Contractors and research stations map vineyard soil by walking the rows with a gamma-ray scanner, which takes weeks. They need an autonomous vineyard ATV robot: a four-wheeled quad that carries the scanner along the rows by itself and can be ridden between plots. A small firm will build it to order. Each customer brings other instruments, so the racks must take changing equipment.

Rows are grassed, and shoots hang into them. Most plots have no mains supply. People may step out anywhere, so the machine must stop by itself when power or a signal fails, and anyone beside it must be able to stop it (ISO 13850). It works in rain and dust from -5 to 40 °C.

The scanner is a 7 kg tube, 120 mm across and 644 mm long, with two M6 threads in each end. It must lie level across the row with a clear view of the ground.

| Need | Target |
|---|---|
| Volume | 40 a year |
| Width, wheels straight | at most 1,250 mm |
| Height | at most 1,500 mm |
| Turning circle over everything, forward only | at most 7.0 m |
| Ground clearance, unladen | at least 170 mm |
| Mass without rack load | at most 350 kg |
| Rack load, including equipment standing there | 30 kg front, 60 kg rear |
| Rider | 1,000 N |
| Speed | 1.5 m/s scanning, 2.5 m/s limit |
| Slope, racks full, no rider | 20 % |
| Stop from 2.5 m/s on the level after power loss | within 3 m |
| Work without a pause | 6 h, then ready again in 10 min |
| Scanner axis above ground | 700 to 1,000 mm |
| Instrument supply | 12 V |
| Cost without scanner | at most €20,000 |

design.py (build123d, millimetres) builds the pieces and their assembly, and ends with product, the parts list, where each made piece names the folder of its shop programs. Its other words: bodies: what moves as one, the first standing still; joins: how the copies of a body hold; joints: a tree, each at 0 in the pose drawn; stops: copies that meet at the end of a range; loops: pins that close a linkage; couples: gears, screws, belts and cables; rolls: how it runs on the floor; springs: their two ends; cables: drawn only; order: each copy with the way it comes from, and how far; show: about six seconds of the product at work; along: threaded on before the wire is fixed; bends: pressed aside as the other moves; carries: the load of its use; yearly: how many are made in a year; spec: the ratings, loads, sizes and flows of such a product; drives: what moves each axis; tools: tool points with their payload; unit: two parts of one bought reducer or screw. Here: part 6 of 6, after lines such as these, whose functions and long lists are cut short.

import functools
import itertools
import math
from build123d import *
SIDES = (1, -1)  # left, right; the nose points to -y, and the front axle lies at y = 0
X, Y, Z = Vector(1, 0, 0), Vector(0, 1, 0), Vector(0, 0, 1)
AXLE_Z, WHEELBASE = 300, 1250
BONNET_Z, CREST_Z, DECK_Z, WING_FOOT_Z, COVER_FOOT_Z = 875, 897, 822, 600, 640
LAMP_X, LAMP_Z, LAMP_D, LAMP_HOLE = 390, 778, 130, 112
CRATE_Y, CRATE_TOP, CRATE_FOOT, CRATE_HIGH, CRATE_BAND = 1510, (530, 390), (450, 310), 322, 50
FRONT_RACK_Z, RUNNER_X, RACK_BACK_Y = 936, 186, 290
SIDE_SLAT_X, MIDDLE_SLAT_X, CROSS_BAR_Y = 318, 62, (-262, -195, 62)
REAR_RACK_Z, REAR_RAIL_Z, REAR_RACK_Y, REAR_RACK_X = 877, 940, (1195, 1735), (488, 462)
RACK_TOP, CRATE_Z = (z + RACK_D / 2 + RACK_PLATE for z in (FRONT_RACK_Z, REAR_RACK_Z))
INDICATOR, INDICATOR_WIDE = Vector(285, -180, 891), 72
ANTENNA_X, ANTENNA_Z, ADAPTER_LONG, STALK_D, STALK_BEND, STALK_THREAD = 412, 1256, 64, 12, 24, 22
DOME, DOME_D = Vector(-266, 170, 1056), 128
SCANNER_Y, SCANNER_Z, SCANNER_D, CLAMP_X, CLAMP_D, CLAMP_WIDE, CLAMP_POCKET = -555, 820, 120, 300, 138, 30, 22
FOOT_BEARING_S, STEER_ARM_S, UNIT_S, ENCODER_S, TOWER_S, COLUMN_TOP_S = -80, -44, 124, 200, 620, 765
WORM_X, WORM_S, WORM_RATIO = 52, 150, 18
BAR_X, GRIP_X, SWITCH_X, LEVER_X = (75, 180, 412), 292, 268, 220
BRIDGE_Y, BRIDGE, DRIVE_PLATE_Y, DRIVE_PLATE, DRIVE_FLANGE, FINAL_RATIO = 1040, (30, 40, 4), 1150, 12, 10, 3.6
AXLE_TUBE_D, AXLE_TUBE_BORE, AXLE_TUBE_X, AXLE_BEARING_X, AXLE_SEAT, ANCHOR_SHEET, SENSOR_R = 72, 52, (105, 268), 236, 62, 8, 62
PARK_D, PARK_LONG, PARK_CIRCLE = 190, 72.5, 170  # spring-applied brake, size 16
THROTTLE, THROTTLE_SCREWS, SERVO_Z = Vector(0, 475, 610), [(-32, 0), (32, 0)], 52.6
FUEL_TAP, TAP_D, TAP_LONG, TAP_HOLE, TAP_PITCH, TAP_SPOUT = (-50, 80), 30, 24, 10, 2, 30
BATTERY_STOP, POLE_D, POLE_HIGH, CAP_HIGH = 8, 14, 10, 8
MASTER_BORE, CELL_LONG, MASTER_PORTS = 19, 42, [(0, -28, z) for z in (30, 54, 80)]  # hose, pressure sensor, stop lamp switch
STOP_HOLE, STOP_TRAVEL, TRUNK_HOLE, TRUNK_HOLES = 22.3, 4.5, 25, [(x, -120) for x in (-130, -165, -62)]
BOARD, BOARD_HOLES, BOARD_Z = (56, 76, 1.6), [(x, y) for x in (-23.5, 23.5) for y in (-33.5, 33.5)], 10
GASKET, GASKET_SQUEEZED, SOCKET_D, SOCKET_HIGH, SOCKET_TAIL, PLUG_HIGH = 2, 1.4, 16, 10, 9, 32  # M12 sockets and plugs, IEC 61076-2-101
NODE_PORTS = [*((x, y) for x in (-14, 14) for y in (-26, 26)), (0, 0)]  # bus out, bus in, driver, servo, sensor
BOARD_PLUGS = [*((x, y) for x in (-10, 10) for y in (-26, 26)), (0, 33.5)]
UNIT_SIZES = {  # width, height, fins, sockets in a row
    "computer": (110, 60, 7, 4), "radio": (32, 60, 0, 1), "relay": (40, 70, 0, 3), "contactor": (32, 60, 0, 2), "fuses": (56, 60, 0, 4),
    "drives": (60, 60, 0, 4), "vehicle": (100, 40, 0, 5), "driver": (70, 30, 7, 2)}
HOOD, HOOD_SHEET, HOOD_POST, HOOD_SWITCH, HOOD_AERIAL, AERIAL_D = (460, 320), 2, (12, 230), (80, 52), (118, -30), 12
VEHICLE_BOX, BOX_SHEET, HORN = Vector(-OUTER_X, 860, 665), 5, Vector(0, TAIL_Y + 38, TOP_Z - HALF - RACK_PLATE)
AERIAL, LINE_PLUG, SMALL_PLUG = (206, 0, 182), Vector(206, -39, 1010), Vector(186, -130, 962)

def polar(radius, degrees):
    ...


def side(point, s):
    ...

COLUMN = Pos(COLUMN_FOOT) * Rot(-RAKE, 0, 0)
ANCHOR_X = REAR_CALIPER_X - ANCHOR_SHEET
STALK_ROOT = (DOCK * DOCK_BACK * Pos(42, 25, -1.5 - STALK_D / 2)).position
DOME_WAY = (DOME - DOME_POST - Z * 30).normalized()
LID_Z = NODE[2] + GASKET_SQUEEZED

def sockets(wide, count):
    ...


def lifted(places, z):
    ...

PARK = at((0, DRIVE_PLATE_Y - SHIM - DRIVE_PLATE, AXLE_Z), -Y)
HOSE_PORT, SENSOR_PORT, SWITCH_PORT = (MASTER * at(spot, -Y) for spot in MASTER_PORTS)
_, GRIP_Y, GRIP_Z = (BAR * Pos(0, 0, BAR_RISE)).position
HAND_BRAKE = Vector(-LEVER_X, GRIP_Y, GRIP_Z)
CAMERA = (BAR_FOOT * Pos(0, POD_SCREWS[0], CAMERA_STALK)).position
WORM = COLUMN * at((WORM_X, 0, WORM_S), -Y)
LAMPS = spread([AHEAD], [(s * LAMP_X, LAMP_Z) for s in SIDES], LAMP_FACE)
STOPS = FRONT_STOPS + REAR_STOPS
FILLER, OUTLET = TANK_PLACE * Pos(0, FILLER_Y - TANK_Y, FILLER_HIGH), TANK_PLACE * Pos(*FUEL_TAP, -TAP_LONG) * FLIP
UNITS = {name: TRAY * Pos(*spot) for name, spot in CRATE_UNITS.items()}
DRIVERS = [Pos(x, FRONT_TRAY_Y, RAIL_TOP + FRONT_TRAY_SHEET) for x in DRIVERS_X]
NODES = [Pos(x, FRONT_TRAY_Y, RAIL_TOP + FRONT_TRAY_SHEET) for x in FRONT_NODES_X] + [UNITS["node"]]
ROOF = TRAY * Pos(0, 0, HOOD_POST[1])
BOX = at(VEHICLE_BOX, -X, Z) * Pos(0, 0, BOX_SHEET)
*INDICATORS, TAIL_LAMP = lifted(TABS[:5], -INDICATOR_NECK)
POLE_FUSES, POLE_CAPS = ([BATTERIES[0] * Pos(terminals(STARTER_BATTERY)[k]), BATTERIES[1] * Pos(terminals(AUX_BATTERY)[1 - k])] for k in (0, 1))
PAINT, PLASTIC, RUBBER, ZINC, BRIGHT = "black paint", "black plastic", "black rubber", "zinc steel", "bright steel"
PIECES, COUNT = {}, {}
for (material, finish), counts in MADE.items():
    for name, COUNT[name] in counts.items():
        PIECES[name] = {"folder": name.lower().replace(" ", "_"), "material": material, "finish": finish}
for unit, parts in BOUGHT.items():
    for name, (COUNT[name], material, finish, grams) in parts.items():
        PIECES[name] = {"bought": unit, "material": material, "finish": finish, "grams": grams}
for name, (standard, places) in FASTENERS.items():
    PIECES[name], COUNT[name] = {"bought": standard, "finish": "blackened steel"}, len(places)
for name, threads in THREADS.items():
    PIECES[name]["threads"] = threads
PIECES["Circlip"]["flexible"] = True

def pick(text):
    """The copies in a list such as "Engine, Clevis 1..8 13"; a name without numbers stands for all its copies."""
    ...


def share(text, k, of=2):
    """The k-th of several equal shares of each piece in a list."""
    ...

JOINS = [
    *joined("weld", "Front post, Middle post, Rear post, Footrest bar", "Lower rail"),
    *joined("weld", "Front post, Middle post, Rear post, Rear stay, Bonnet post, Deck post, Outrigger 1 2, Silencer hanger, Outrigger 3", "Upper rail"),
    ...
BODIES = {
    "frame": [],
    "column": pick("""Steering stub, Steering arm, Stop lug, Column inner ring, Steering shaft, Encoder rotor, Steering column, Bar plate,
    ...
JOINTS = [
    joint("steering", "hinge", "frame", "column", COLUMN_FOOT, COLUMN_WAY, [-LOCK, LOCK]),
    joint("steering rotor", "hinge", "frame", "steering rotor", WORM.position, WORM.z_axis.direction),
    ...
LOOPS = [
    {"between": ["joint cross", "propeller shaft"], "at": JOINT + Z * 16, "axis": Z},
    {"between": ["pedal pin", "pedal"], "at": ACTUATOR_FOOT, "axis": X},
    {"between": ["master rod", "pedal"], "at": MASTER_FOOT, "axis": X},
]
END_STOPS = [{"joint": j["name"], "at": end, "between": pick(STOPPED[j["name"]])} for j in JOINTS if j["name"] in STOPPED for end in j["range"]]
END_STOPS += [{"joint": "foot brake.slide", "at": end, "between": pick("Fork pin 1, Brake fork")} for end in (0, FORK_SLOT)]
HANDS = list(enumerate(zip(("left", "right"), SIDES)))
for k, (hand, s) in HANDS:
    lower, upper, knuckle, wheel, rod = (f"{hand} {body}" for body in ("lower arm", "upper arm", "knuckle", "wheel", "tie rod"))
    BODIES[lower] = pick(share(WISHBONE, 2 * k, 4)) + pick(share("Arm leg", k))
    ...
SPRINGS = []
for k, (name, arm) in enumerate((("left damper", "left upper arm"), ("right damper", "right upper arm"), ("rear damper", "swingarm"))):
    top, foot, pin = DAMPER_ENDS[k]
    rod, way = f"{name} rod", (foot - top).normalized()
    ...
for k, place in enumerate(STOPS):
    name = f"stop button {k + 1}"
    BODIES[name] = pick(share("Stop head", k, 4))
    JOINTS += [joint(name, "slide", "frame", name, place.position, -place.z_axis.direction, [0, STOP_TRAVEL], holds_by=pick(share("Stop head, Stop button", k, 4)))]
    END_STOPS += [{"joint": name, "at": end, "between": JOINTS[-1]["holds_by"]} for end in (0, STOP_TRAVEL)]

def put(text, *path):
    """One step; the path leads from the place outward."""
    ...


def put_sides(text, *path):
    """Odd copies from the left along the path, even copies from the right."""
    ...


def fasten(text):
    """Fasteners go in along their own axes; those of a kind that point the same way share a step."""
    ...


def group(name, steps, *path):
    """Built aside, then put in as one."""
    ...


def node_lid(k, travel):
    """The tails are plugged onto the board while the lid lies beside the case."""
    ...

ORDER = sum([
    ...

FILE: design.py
    # Front rack and its instruments
    group("front rack", [
        put("Cross bar 2"), put("Middle slat", Y * 30), put("Cross bar 1 3", Y * 30), put_sides("Front runner", X * 30), put_sides("Side hoop", X * 30),
        put_sides("Side slat", X * -50, Y * -8, Z * 40), put("Runner foot, Rack foot, Indicator tab 1 2", Z * -30), put("Post plate", Z * 30), put("Tube plug", Y * 30),
        put("Indicator 1 2, Indicator lens 1 2", Z * -40), fasten("Indicator nut 1 2"), put("Tablet post", Z * 30), fasten("Post screw"),
        group("dome", [put("Dome stalk"), put("Stalk nut 1", Z * -30), put("Stalk nut 3", DOME_WAY * 30), put("Dome sensor", DOME_WAY * 30)], Z * 40), fasten("Stalk nut 2"),
    ], Z * 10, Y * -700),
    put_sides("Rack spacer 1 2", X * 200), fasten("Runner bolt, Runner nut, Front rack bolt"), put_sides("Rack nut 1 2", Z * -200, X * 300),
    group("tablet", [
        put("Tablet dock"), put("Antenna stalk", Y * -30), put("Tablet stem", Z * -30), fasten("Dock screw"),
        put("Tablet, Tablet screen", Y * 80), fasten("Tablet screw"), put("Antenna adapter", Z * 30), put("Ground plate", Z * 30), put("Antenna", Z * 30),
    ], Z * 100),
    put("Star knob", X * 30), put("Line plug", Y * -100), put("Small plug", Z * 100),
    # Scanner
    group("carrier", [put("Scanner carrier"), put("Carrier stay", Y * 30)], Y * -200), fasten("Carrier bolt, Carrier nut"), put("Scanner foot", Z * 80),
    group("scanner", [put("Scanner"), put_sides("Scanner clamp", X * 60), fasten("Scanner screw")], Z * 100), fasten("Clamp bolt"),
    # Rear rack and crate
    put("Rack spacer 3..6", Z * 40),
    group("rear rack", [
        put("Rear runner"), put("Rack bearer", Z * -30), put("Bearer sleeve", Z * 30), put("Crate slat", Z * 30), put_sides("Rear hoop", X * 320), put("Indicator tab 3..5", Z * -30),
        put("Indicator 3 4, Indicator lens 3 4", Z * -40), put("Tail lamp, Tail lens", Z * -40), fasten("Indicator nut 3..5"),
    ], Z * 200),
    fasten("Rear rack bolt"), put_sides("Rack nut 3..6", Z * -200, X * 300),
    put("Crate", Z * 200), put("Crate tray", Z * 340), fasten("Crate screw"), put_sides("Crate nut 3 1 4 2", Z * -35, X * 500), put("Grommet, Hood post", Z * 340),
    put("Computer, Radio stop, Node case 3, Safety relay, Contactor, Fuse box, Drive fuse box, Second battery", Z * 340), fasten("Case screw 9..24"),
    put("Battery strap", Z * 340), fasten("Battery rod, Battery nut 3 4"), put("Node board 3", Z * 340), fasten("Board screw 9..12"), node_lid(2, 340), put("Pole fuse 2, Pole cap 2", Z * 340),
    group("hood", [put("Rain hood"), put("Main switch", Z * -40), put("Switch nut", Z * 40), put("Aerial", Z * 20), put("Aerial nut", Z * -20)], Z * 200), fasten("Hood screw"),
    # Wheels
    *[group(f"{hand} {end.lower()} wheel", [put(share(f"{end} rim", k)), put(share(f"{end} tyre", k), X * s * 260)], X * s * 260)
      for end in ("Front", "Rear") for k, (hand, s) in HANDS],
    fasten("Wheel nut"),
], [])

# Cables and hoses


def cable(d, *route, finish=RUBBER, ease=5):
    """A cable round corner points; a body's name in the route holds for the points after it."""
    body, corners = "frame", []
    for item in route:
        if isinstance(item, str):
            body = item
        else:
            corners.append((body, Vector(item)))
    legs = [b - a for (_, a), (_, b) in zip(corners, corners[1:])]
    room = [leg.length * (0.9 if k in (0, len(legs) - 1) else 0.48) for k, leg in enumerate(legs)]
    through = [[*corners[0], legs[0].normalized()]]
    for k, (body, corner) in enumerate(corners[1:-1]):
        reach = min(room[k], room[k + 1], ease * d)
        through += [[body, corner + leg.normalized() * s * reach, leg.normalized()] for leg, s in ((legs[k], -1), (legs[k + 1], 1))]
    return {"d": d, "finish": finish, "through": [*through, [*corners[-1], legs[-1].normalized()]]}


def socket(place, unit, k):
    wide, high, _, count = UNIT_SIZES[unit.split()[0]]
    return (place * Pos(*sockets(wide, count)[k], high + 8)).position


def port(node, k):
    return (NODES[node] * Pos(*NODE_PORTS[k], LID_Z + SOCKET_HIGH + PLUG_HIGH)).position


def in_crate(unit, k):
    return port(2, k) if unit == "node" else socket(UNITS[unit], unit, k)


def from_box(k):
    """Out of a socket of the vehicle's fuse box."""
    start = socket(BOX, "vehicle", k)
    return [start, start - X * 30]


def forward(k):
    """From the vehicle's fuse box to the nose, under the right rail."""
    return [*from_box(k), *((-124, y, 676 + 10 * k) for y in (720, 180))]


def driver(n, k):
    return socket(DRIVERS[n], "driver", k)


def rise(point, z):
    """From a socket straight up to a height."""
    return [point, (point.X, point.Y, z)]


def arch(a, b, z):
    return rise(a, z) + rise(b, z)[::-1]


def through_floor(start, k):
    """From a socket in the crate down one of its three holes: five cables round each, and one in the middle."""
    (x, y), (dx, dy), z = TRUNK_HOLES[k // 6], polar(7 * (k % 6 < 5), 72 * (k % 6)), CRATE_Z + 112 + 6 * k
    return [*rise(start, z), (min(10, start.X - 30), CRATE_Y + y + dy, z), (x + dx, CRATE_Y + y + dy, z), (x + dx, CRATE_Y + y + dy, DECK_Z - 38)]


TRUNK = [(-120, 1290, 802), (-120, 640, 802), (-168, 580, 800), (-168, 270, 800), (-122, 200, 816), (-122, 100, 816)]  # along the right rail


def trunk(start, k, corners=None, lane=None):
    row, column = divmod(k if lane is None else lane, 3)
    return through_floor(start, k) + [Vector(p) + (8 - 8 * column, 0, 7.5 * row - 9) for p in TRUNK[:corners]]


def past_column(angle):
    """From under the bar plate down through the tank cover's hole, and forward off the tower."""
    x, y = polar(18.4, angle)
    return [(COLUMN * Pos(x, y, 757)).position, "frame", (COLUMN * Pos(x, y, 672)).position, (2.5 * x, 138, 925), (2.5 * x, 120, 850)]


def into_pod(s, behind, under_plate):
    """Along the handlebar through the pod's side slot, so that the pod's rim never passes over a lead."""
    return [(COLUMN * Pos(s * x, y, up)).position for x, y, up in ((140, behind, 850), (92, behind, 796), (66, under_plate, 757))]


STARTER_MINUS, AUX_MINUS = (place.position for place in lifted(POLE_CAPS, CAP_HIGH))
SWITCH_IN, SWITCH_OUT = ((ROOF * Pos(*HOOD_SWITCH, -10) * Pos(way * 22)).position for way in (-X, Y))
AERIAL_FOOT = (ROOF * Pos(*HOOD_AERIAL, HOOD_SHEET - 10)).position
STARTER_FUSE, AUX_FUSE = ((place * Pos(-26, 0, 16)).position for place in POLE_FUSES)
STOP_LEADS = [[[(place * Pos(x, 0, z)).position for z in (-45, -75)] for x in (-4, 4)] for place in STOPS]
SCANNER_PLUG = Vector(CLAMP_X + CLAMP_POCKET + 22, SCANNER_Y, SCANNER_Z)
CRATE_RIM = CRATE_Z + CRATE_HIGH
GREY, WHITE, RED, CORD = "grey plastic", "white plastic", "red rubber", "#7fd6b4 plastic"

CABLES = [
    # In the crate: supply
    cable(8, *rise(AUX_FUSE, 1125), SWITCH_IN, finish=RED),
    cable(8, SWITCH_OUT, SWITCH_OUT + Y * 34, *rise(in_crate("fuses", 6), SWITCH_OUT.Z)[::-1], finish=RED),
    cable(8, *arch(AUX_MINUS, in_crate("fuses", 4), 1120)),
    cable(8, *arch(in_crate("fuses", 5), in_crate("contactor 1", 3), 1000)),
    cable(8, *arch(in_crate("contactor 1", 0), in_crate("contactor 2", 1), 998)),
    cable(8, *arch(in_crate("contactor 2", 3), in_crate("drives", 7), 1000)),
    cable(6, *arch(in_crate("fuses", 3), in_crate("computer", 5), 992)),
    cable(5, *arch(in_crate("fuses", 2), in_crate("relay", 0), 1000)),
    # Stop chain: radio, each contactor's coil and mirror contact, and the computer's heartbeat
    cable(5, *arch(in_crate("radio", 0), in_crate("relay", 5), 1000)),
    cable(4, *rise(in_crate("radio", 1), 1100), *rise(AERIAL_FOOT, 1100)[::-1]),
    cable(5, *arch(in_crate("relay", 3), in_crate("contactor 1", 2), 1064)),
    cable(5, *arch(in_crate("relay", 4), in_crate("contactor 2", 2), 1064)),
    cable(4, *arch(in_crate("computer", 7), in_crate("relay", 2), 1008)),
    # Master node: the bus from the computer, and its lead to the relays and the servo fuse of the drive fuse box
    cable(6, *arch(in_crate("computer", 4), in_crate("node", 1), 1004)),
    cable(5, *arch(in_crate("drives", 3), in_crate("node", 2), 998)),
    # Drive rail and bus to the nose
    cable(8, *trunk(in_crate("drives", 0), 0), (-105, 58, 815), (60, 58, 845), *rise(driver(0, 2), 845)[::-1]),
    cable(7, *trunk(in_crate("drives", 1), 2), (-138, 75, 845), *rise(driver(1, 2), 845)[::-1]),
    cable(6, *trunk(in_crate("node", 0), 6), (-100, 70, 862), *rise(port(1, 1), 864)[::-1]),
    cable(6, *arch(port(1, 0), port(0, 1), 869)),
    cable(5, *arch(port(1, 2), driver(1, 3), 861)),
    cable(5, *arch(port(0, 2), driver(0, 0), 861)),
    # Motors and sensors: steering motor, encoder and torque sensor
    cable(8, *rise(driver(0, 1), 840), (165, -112, 840), (130, -112, 690), (62, -112, 640), (WORM * Pos(0, 80, 160)).position, (WORM * Pos(0, 37, 160)).position),
    cable(4, *rise(port(0, 4), 860), (42, 112, 860), (42, 104, 740), (30, 70, 620), *((COLUMN * Pos(0, y, ENCODER_S + 8)).position for y in (-50, -21))),
    cable(4, *rise(port(0, 3), 858), (50, 112, 858), (50, 104, 740), (38, 60, 620), *((COLUMN * Pos(0, y, ENCODER_S - 10)).position for y in (-66, -35))),
    # Brake actuator, throttle servo and brake pressure
    cable(6, *rise(driver(1, 0), 840), (-190, -112, 835), (-150, -112, 700), (-68, -112, 700), (-68, 430, 700), "actuator", (-105, 470, 690), (-105, 520, 668), (-137, 520, 668)),
    cable(4, *rise(port(1, 3), 858), (-40, 108, 858), (-55, 170, 720), (-62, 440, 715), (-45, 485, 680), (-10, 485, 680)),
    cable(4, *rise(port(1, 4), 858), (-46, 108, 858), (-60, 100, 690), (-124, 180, 686), (-124, 700, 686), (-132, 790, 600),
          "master cylinder", *((SENSOR_PORT * Pos(0, 0, CELL_LONG + z)).position for z in (24, 0))),
    # Speed sensor, parking brake, horn and radar
    cable(4, *through_floor(in_crate("node", 4), 12), (-50, 1380, 680), (0, 1340, 660), (50, 1200, 560), "swingarm", (110, 1290, 400), (135, WHEELBASE + SENSOR_R, AXLE_Z), (ANCHOR_X - 42, WHEELBASE + SENSOR_R, AXLE_Z)),
    cable(5, *through_floor(in_crate("drives", 4), 8), (-135, 1300, 700), (-125, 1000, 540), "swingarm", (-100, 1085, 450), *((PARK * Pos(*polar(PARK_D / 2 + out, 130), 56)).position for out in (35, 0))),
    cable(4, *through_floor(in_crate("drives", 5), 7), (-150, 1420, 710), HORN + (-100, 0, -23), HORN + (-40, 0, -23)),
    cable(5, *rise(port(0, 0), 862), (-120, 60, 870), (-168, 140, 870), (-168, 140, 965), DOME + (40, 0, -90), DOME + (20, 0, -60)),
    # Stop loop
    cable(5, *through_floor(in_crate("relay", 1), 11), (-300, 1480, 775), *STOP_LEADS[3][0][::-1]),
    cable(5, *STOP_LEADS[3][1], (0, 1590, 715), *STOP_LEADS[2][0][::-1]),
    cable(5, *STOP_LEADS[2][1], (200, 1480, 780), *(side(Vector(p), -1) for p in TRUNK[:4]), (150, 200, 735), (160, 70, 715), (260, 70, 715), *STOP_LEADS[0][0][::-1]),
    cable(5, *STOP_LEADS[0][1], (270, 55, 720), (-270, 55, 720), *STOP_LEADS[1][0][::-1]),
    # Starter battery, and the link to the second battery
    cable(8, *rise(STARTER_FUSE, 724), (-110, 955, 716), (-188, 955, 690), *from_box(7)[::-1], finish=RED),
    cable(8, *rise(STARTER_MINUS, 716), (118, 813, 716), (118, 720, 520), (80, 660, 500), (80, 660, 457)),
    cable(7, *through_floor(in_crate("fuses", 1), 13), (-60, 1340, 705), (-130, 1280, 700), (-188, 1000, 712), *from_box(9)[::-1], finish=RED),
    cable(7, *through_floor(in_crate("fuses", 0), 14), (-60, 1290, 802), (20, 1045, 802), *rise(STARTER_MINUS + Y * 6, 802)[::-1]),
    # Engine: ignition, gear switch, starter, loom for generator and choke, fan
    cable(5, *trunk(in_crate("drives", 2), 5, 1), (-134, 760, 788), (-142, 660, 720), (-80, 610, 520), (-80, 610, 464)),
    cable(4, *trunk(in_crate("node", 3), 10, 1, 8), (-140, 760, 796), (-148, 680, 720), (-80, 630, 520), (-80, 630, 461)),
    cable(8, *from_box(0), (-110, 660, 610), (-110, 510, 496), (-70, 510, 496), finish=RED),
    cable(7, *from_box(1), (-90, 690, 635), (-80, 650, 520), (-80, 650, 458)),
    cable(4, THROTTLE + (-46, -16, -4), (-80, 459, 606), (-80, 459, 474)),
    cable(5, *forward(2), (-62, 100, 600), (-62, -60, 560), (0, -105, 560), (0, -141, 560)),
    # Stop lamp switch and tail lamps
    cable(4, *from_box(5), (-185, 850, 500), "master cylinder", *((SWITCH_PORT * Pos(0, 0, CELL_LONG + z)).position for z in (30, 0))),
    cable(5, *from_box(8), (-188, 1000, 685), (-120, 1600, 690), (0, 1740, 670), (0, 1745, 790), *((TAIL_LAMP * Pos(0, 0, z)).position for z in (-55, -25))),
    *(cable(3, *arch((TAIL_LAMP * Pos(-s * 40, core, -25)).position, (place * Pos(0, core, -25)).position, 850)) for s, place in zip(SIDES, INDICATORS[2:]) for core in (-2, 2)),
    # Fuel and coolant
    cable(8, *rise((OUTLET * Pos(0, 0, TAP_SPOUT)).position, 690), (-90, 480, 660), (-90, 459, 614), THROTTLE + (-46, -16, 4)),
    cable(20, (-50, -188, 668), (-50, 200, 668), (-30, 270, 630), (-30, 325, 630)),
    cable(20, (-130, -188, 452), (-130, 100, 452), (-45, 215, 446), (-45, 312, 446)),
    # Rear brake hose
    cable(8, "master cylinder", HOSE_PORT.position, HOSE_PORT.position + Y * 120, "swingarm", (-170, 900, 345), (-175, 1180, 385), (-282, 1336, 420), (-282, 1336, 338)),
    # Camera
    cable(4, "column", CAMERA + (-53, 10, 20), (-100, 285, 1205), (-125, 310, 1150), *into_pod(-1, 46, 22)[1:], *past_column(130), (-60, 55, 855), (-120, 55, 825), *trunk(in_crate("computer", 3), 3)[::-1]),
    # Instrument leads, tied along the front rack, the tablet's post and dock, the antenna's stalk and the scanner's carrier
    cable(5, *trunk(in_crate("computer", 1), 15, lane=10), (-125, 50, 825), (-150, 50, 868), (-150, 108, 868), (-150, 108, 950), (-120, 64, 950), (204, 57, 950), (204, 57, 1101),
          (14, 47, 1101), (8, -20, 1175), (41, -20, 1175), finish=GREY, ease=9),
    cable(5, *trunk(in_crate("computer", 2), 9), (-110, 45, 868), (150, 45, 868), (150, 108, 868), (150, 108, 952), (226, 59, 952), (240, 58, 1090), (262, -38, 1092),
          (290, -36, 1128), (ANTENNA_X, -22, 1128), (ANTENNA_X, -22, 1170),
          (ANTENNA_X, STALK_ROOT.Y + 85, ANTENNA_Z + 14), (ANTENNA_X, STALK_ROOT.Y + 45, ANTENNA_Z + 14), finish=WHITE, ease=8),
    cable(4, (41, -40, 1230), (10, -45, 1230), (30, -98, 1225), (85, -98, 1216), (85, -58, 1230), finish=GREY, ease=9),
    cable(4, (150, -54, 1202), (148, -82, 1190), LINE_PLUG + Z * 100, "line plug", LINE_PLUG, finish=GREY),
    cable(4, "line plug", LINE_PLUG, "frame", LINE_PLUG - Z * 50, SMALL_PLUG + Y * 50, "small plug", SMALL_PLUG, finish=GREY),
    cable(4, "small plug", SMALL_PLUG, "frame", SMALL_PLUG - Y * 60, (186, -240, 951), (186, -339, 951), (186, -339, 705), (114, -339, 705), (114, -455, 738),
          (126, -455, SCANNER_Z), (126, SCANNER_Y + SCANNER_D / 2, SCANNER_Z), finish=GREY, ease=12),
    cable(4, SCANNER_PLUG, SCANNER_PLUG + X * 38, (384, -545, 715), (380, -445, 690), (140, -440, 670), (160, -250, 625), (165, -105, 640),
          (215, -100, 800), (215, 50, 825), (-110, 62, 825), *trunk(in_crate("drives", 6), 1)[::-1], ease=10),
    # Cord over the crate
    cable(5, (-290, 1290, REAR_RACK_Z + 10), (-275, 1340, CRATE_RIM + 7), (250, 1715, CRATE_RIM + 7), (290, 1728, REAR_RAIL_Z + 8), finish=CORD, ease=3.2),
    cable(5, (-290, 1595, REAR_RACK_Z + 10), (-273, 1660, CRATE_RIM + 7), (273, 1660, CRATE_RIM + 7), (290, 1595, REAR_RACK_Z + 10), finish=CORD, ease=3.2),
]

for k, (hand, s) in HANDS:
    switch = [(s * (SWITCH_X - 8), GRIP_Y - 12, GRIP_Z - 22), (s * 230, 305, 1140), *into_pod(s, 26, -4)]
    indicator = [(LAMPS[k] * Pos(s * -12, 0, -70)).position, (s * 378, -105, LAMP_Z), (s * 230, -105, 802), (s * 230, -215, 792), (s * 245, -275, 775), (s * 260, -275, 850),
                 side(INDICATOR, s) - Z * 45, side(INDICATOR, s) - Z * 25]
    CABLES += [
        # From the vehicle's fuse box to each bar switch
        cable(5, "column", (s * SWITCH_X, GRIP_Y + 10, GRIP_Z - 22), (s * 235, 325, 1135), *into_pod(s, 39, 12), *past_column(90 - 55 * s),
              (s * 55, 100, 712), *forward(3 + k)[::-1]),
        # From each bar switch to its lamps, and from the hand cylinder to each caliper
        cable(5, "column", *switch, *past_column(90 - 90 * s), (s * 230, 30, 850), (s * 300, -100, 790), (s * LAMP_X, -115, LAMP_Z), (LAMPS[k] * Pos(0, 0, -70)).position),
        *(cable(3, *(Vector(p) + X * core for p in indicator)) for core in (-2, 2)),
        cable(6, "column", HAND_BRAKE + (36, 8 * s - 43, 5), (-150, 274 + 8 * s, 1185),
              *((COLUMN * Pos(x, y + 4 * s, up)).position for x, y, up in ((-92, -6, 842), (-70, -24, 806), (-62, -22, 757))), *past_column(245 - 20 * s),
              (s * 50, 105, 700), (s * 130, -60, 540), (s * 250, -90, 450), f"{hand} knuckle", (s * 380, -70, 380), (s * 445, -86, 372), (s * 445, -86, 338)),
    ]

# From the thumb throttle to the computer
CABLES += [cable(4, "column", (-SWITCH_X - 8, GRIP_Y, GRIP_Z - 22), (-238, 314, 1132), *into_pod(-1, 32, 4), *past_column(163),
                 (-62, 50, 850), (-112, 50, 822), *trunk(in_crate("computer", 0), 4)[::-1])]

# The tails from each node's sockets to its board; their slack isn't drawn
for node in NODES:
    for (x, y), (u, v) in zip(NODE_PORTS, BOARD_PLUGS):
        tail = [(x, y, LID_Z - SOCKET_TAIL), (x, y, 21), (u, v, 20), (u, v, BOARD_Z + BOARD[2])]
        CABLES += [cable(1.5, *((node * Pos(p)).position for p in (tail if y != v else [(u, v, LID_Z - SOCKET_TAIL), tail[-1]])))]

product = {
    "name": "Autonomous vineyard ATV",
    "yearly": 40,
    "pieces": PIECES,
    "bodies": BODIES,
    "joins": JOINS,
    "joints": JOINTS,
    "loops": LOOPS,
    "stops": END_STOPS,
    "springs": SPRINGS,
    "bends": [pick(share("Bump rubber, Damper body", k, 3)) for k in range(3)],
    "couples": [
        {"follows": "steering rotor", "drive": "steering", "ratio": WORM_RATIO, "between": pick("Steering rotor, Steering shaft"), "unit": True},
        {"follows": "propeller shaft", "drive": "rear axle", "ratio": FINAL_RATIO, "between": pick("Pinion, Crown wheel"), "unit": True},
    ],
    "rolls": {"along": -Y, "driven_by": "rear axle",
              "wheels": [["left wheel", "Front tyre-1"], ["right wheel", "Front tyre-2"], ["rear axle", "Rear tyre-1", "Rear tyre-2"]]},
    "drives": [
        # The speed is the controller's limit, 2.5 m/s; the brake sits beyond the universal joint, on the pinion
        {"joint": "engine shaft", "by": pick("Engine, Engine shaft"), "rated": 120, "peak": 220, "speed": 1730, "brake": True},
        {"joint": "steering", "by": pick("Steering unit, Steering rotor"), "rated": 50, "peak": 65, "speed": 60},
        {"joint": "throttle", "by": pick("Servo case, Servo horn"), "rated": 0.7, "peak": 2, "speed": 270},
        {"joint": "brake", "by": pick("Actuator case, Actuator rod"), "rated": 445, "peak": 600, "speed": 50},
    ],
    "tools": [{"on": "Cross bar-2", "at": (0, CROSS_BAR_Y[1], FRONT_RACK_Z), "payload_kg": 30},
              {"on": "Crate slat-1", "at": (0, CRATE_Y, CRATE_Z), "payload_kg": 60}],
    "carries": [{"on": pick("Saddle"), "newtons": 1000}, {"on": pick("Cross bar, Side slat"), "newtons": 300}, {"on": pick("Rear runner"), "newtons": 600}],
    # Each battery has a covered 100 A fuse on its plus pole, and no lead passes it by; battery and starter leads are single cores of 16 mm2.
    # Vehicle rail: 12 V, 25 A from the generator and the 12 Ah starter battery, through the vehicle fuse box. Starter, 80 A, by its relay, which
    # closes only in neutral. Fuses: generator 30 A (4 mm2), link 40 A at each end (10 mm2), fan 7.5 A, each bar switch with its lamps 7.5 A,
    # choke 3 A, tail and stop lamp 3 A (0.75 mm2). The split-charge relay closes the link while the engine runs.
    # Logic rail: 12 V, 8 A from the 40 Ah second battery, through main switch and fuse box: computer and tablet 7.5 A, bus 3 A, stop chain 3 A.
    # Drive rail: 12 V, 55 A at peak, through a 70 A fuse, two contactors in series (10 mm2) and the drive fuse box. Fuses: steering H-bridge 35 A (4 mm2),
    # brake H-bridge 15 A (1.5 mm2), ignition 5 A (0.75 mm2 to the engine), parking brake 7.5 A, horn 5 A, the bus's servo core 3 A, scanner 1 A (0.5 mm2).
    # Node rails: 5 V and 3.3 V for logic and the sensor port, from the logic rail; 5 V, 1.5 A for the servo port, from the drive rail.
    # Left node: the H-bridge of the steering motor (33 A peak), the column's encoder and the torque sensor; it passes the bus on to the dome.
    # With 5 N m at the handlebar it gives the steering up to the rider and only assists him.
    # Right node: throttle servo, and the H-bridge of the brake actuator (10 A), which it runs to a pressure of 60 bar at most, some 20 mm of stroke.
    # Master node: speed sensor, gear switch, the drive rail's state, and the relays of horn and parking brake. It sounds the horn before moving off,
    # and opens the parking brake only once the service brake holds. The gear is chosen by hand. Camera, antenna and thumb throttle: computer.
    # The safety relay holds each contactor on a channel of its own, and won't reset if a mirror contact shows one welded. It drops both on any of
    # the four stop buttons, on the radio stop, or 0.1 s after the last heartbeat, which the computer sends only while the three nodes and the radar
    # answer and the speed is as ordered. Then ignition, H-bridges and servo die, and the parking brake closes.
    # The ignition's feed runs out and back in the parking brake's lead, which has four cores of 0.5 mm2, through the switch at the hand release.
    # The stop loop's cable has four cores, two channels out and back. Cables are tied to frame, racks and stalks every 200 mm; the ties aren't drawn
    "cables": CABLES,
    "order": ORDER,
    "show": [
        {"move": {"throttle": gas, "brake": brake, "foot brake.slide": 0, "rear axle": turns, "steering": steer, "left upper arm": left, "right upper arm": right, "swingarm": rear}, "light": True, "seconds": 1.5}
        for gas, brake, turns, steer, left, right, rear in ((50, 0, 100, 0, 1, 1, 0.5), (50, 0, 230, 30, 8, 1, 3), (30, 0, 350, -30, 1, 8, 0.5), (0, 20, 410, 0, 1, 1, 0.5))
    ],
    "spec": {"grams": 305000, "volts": 12},
}
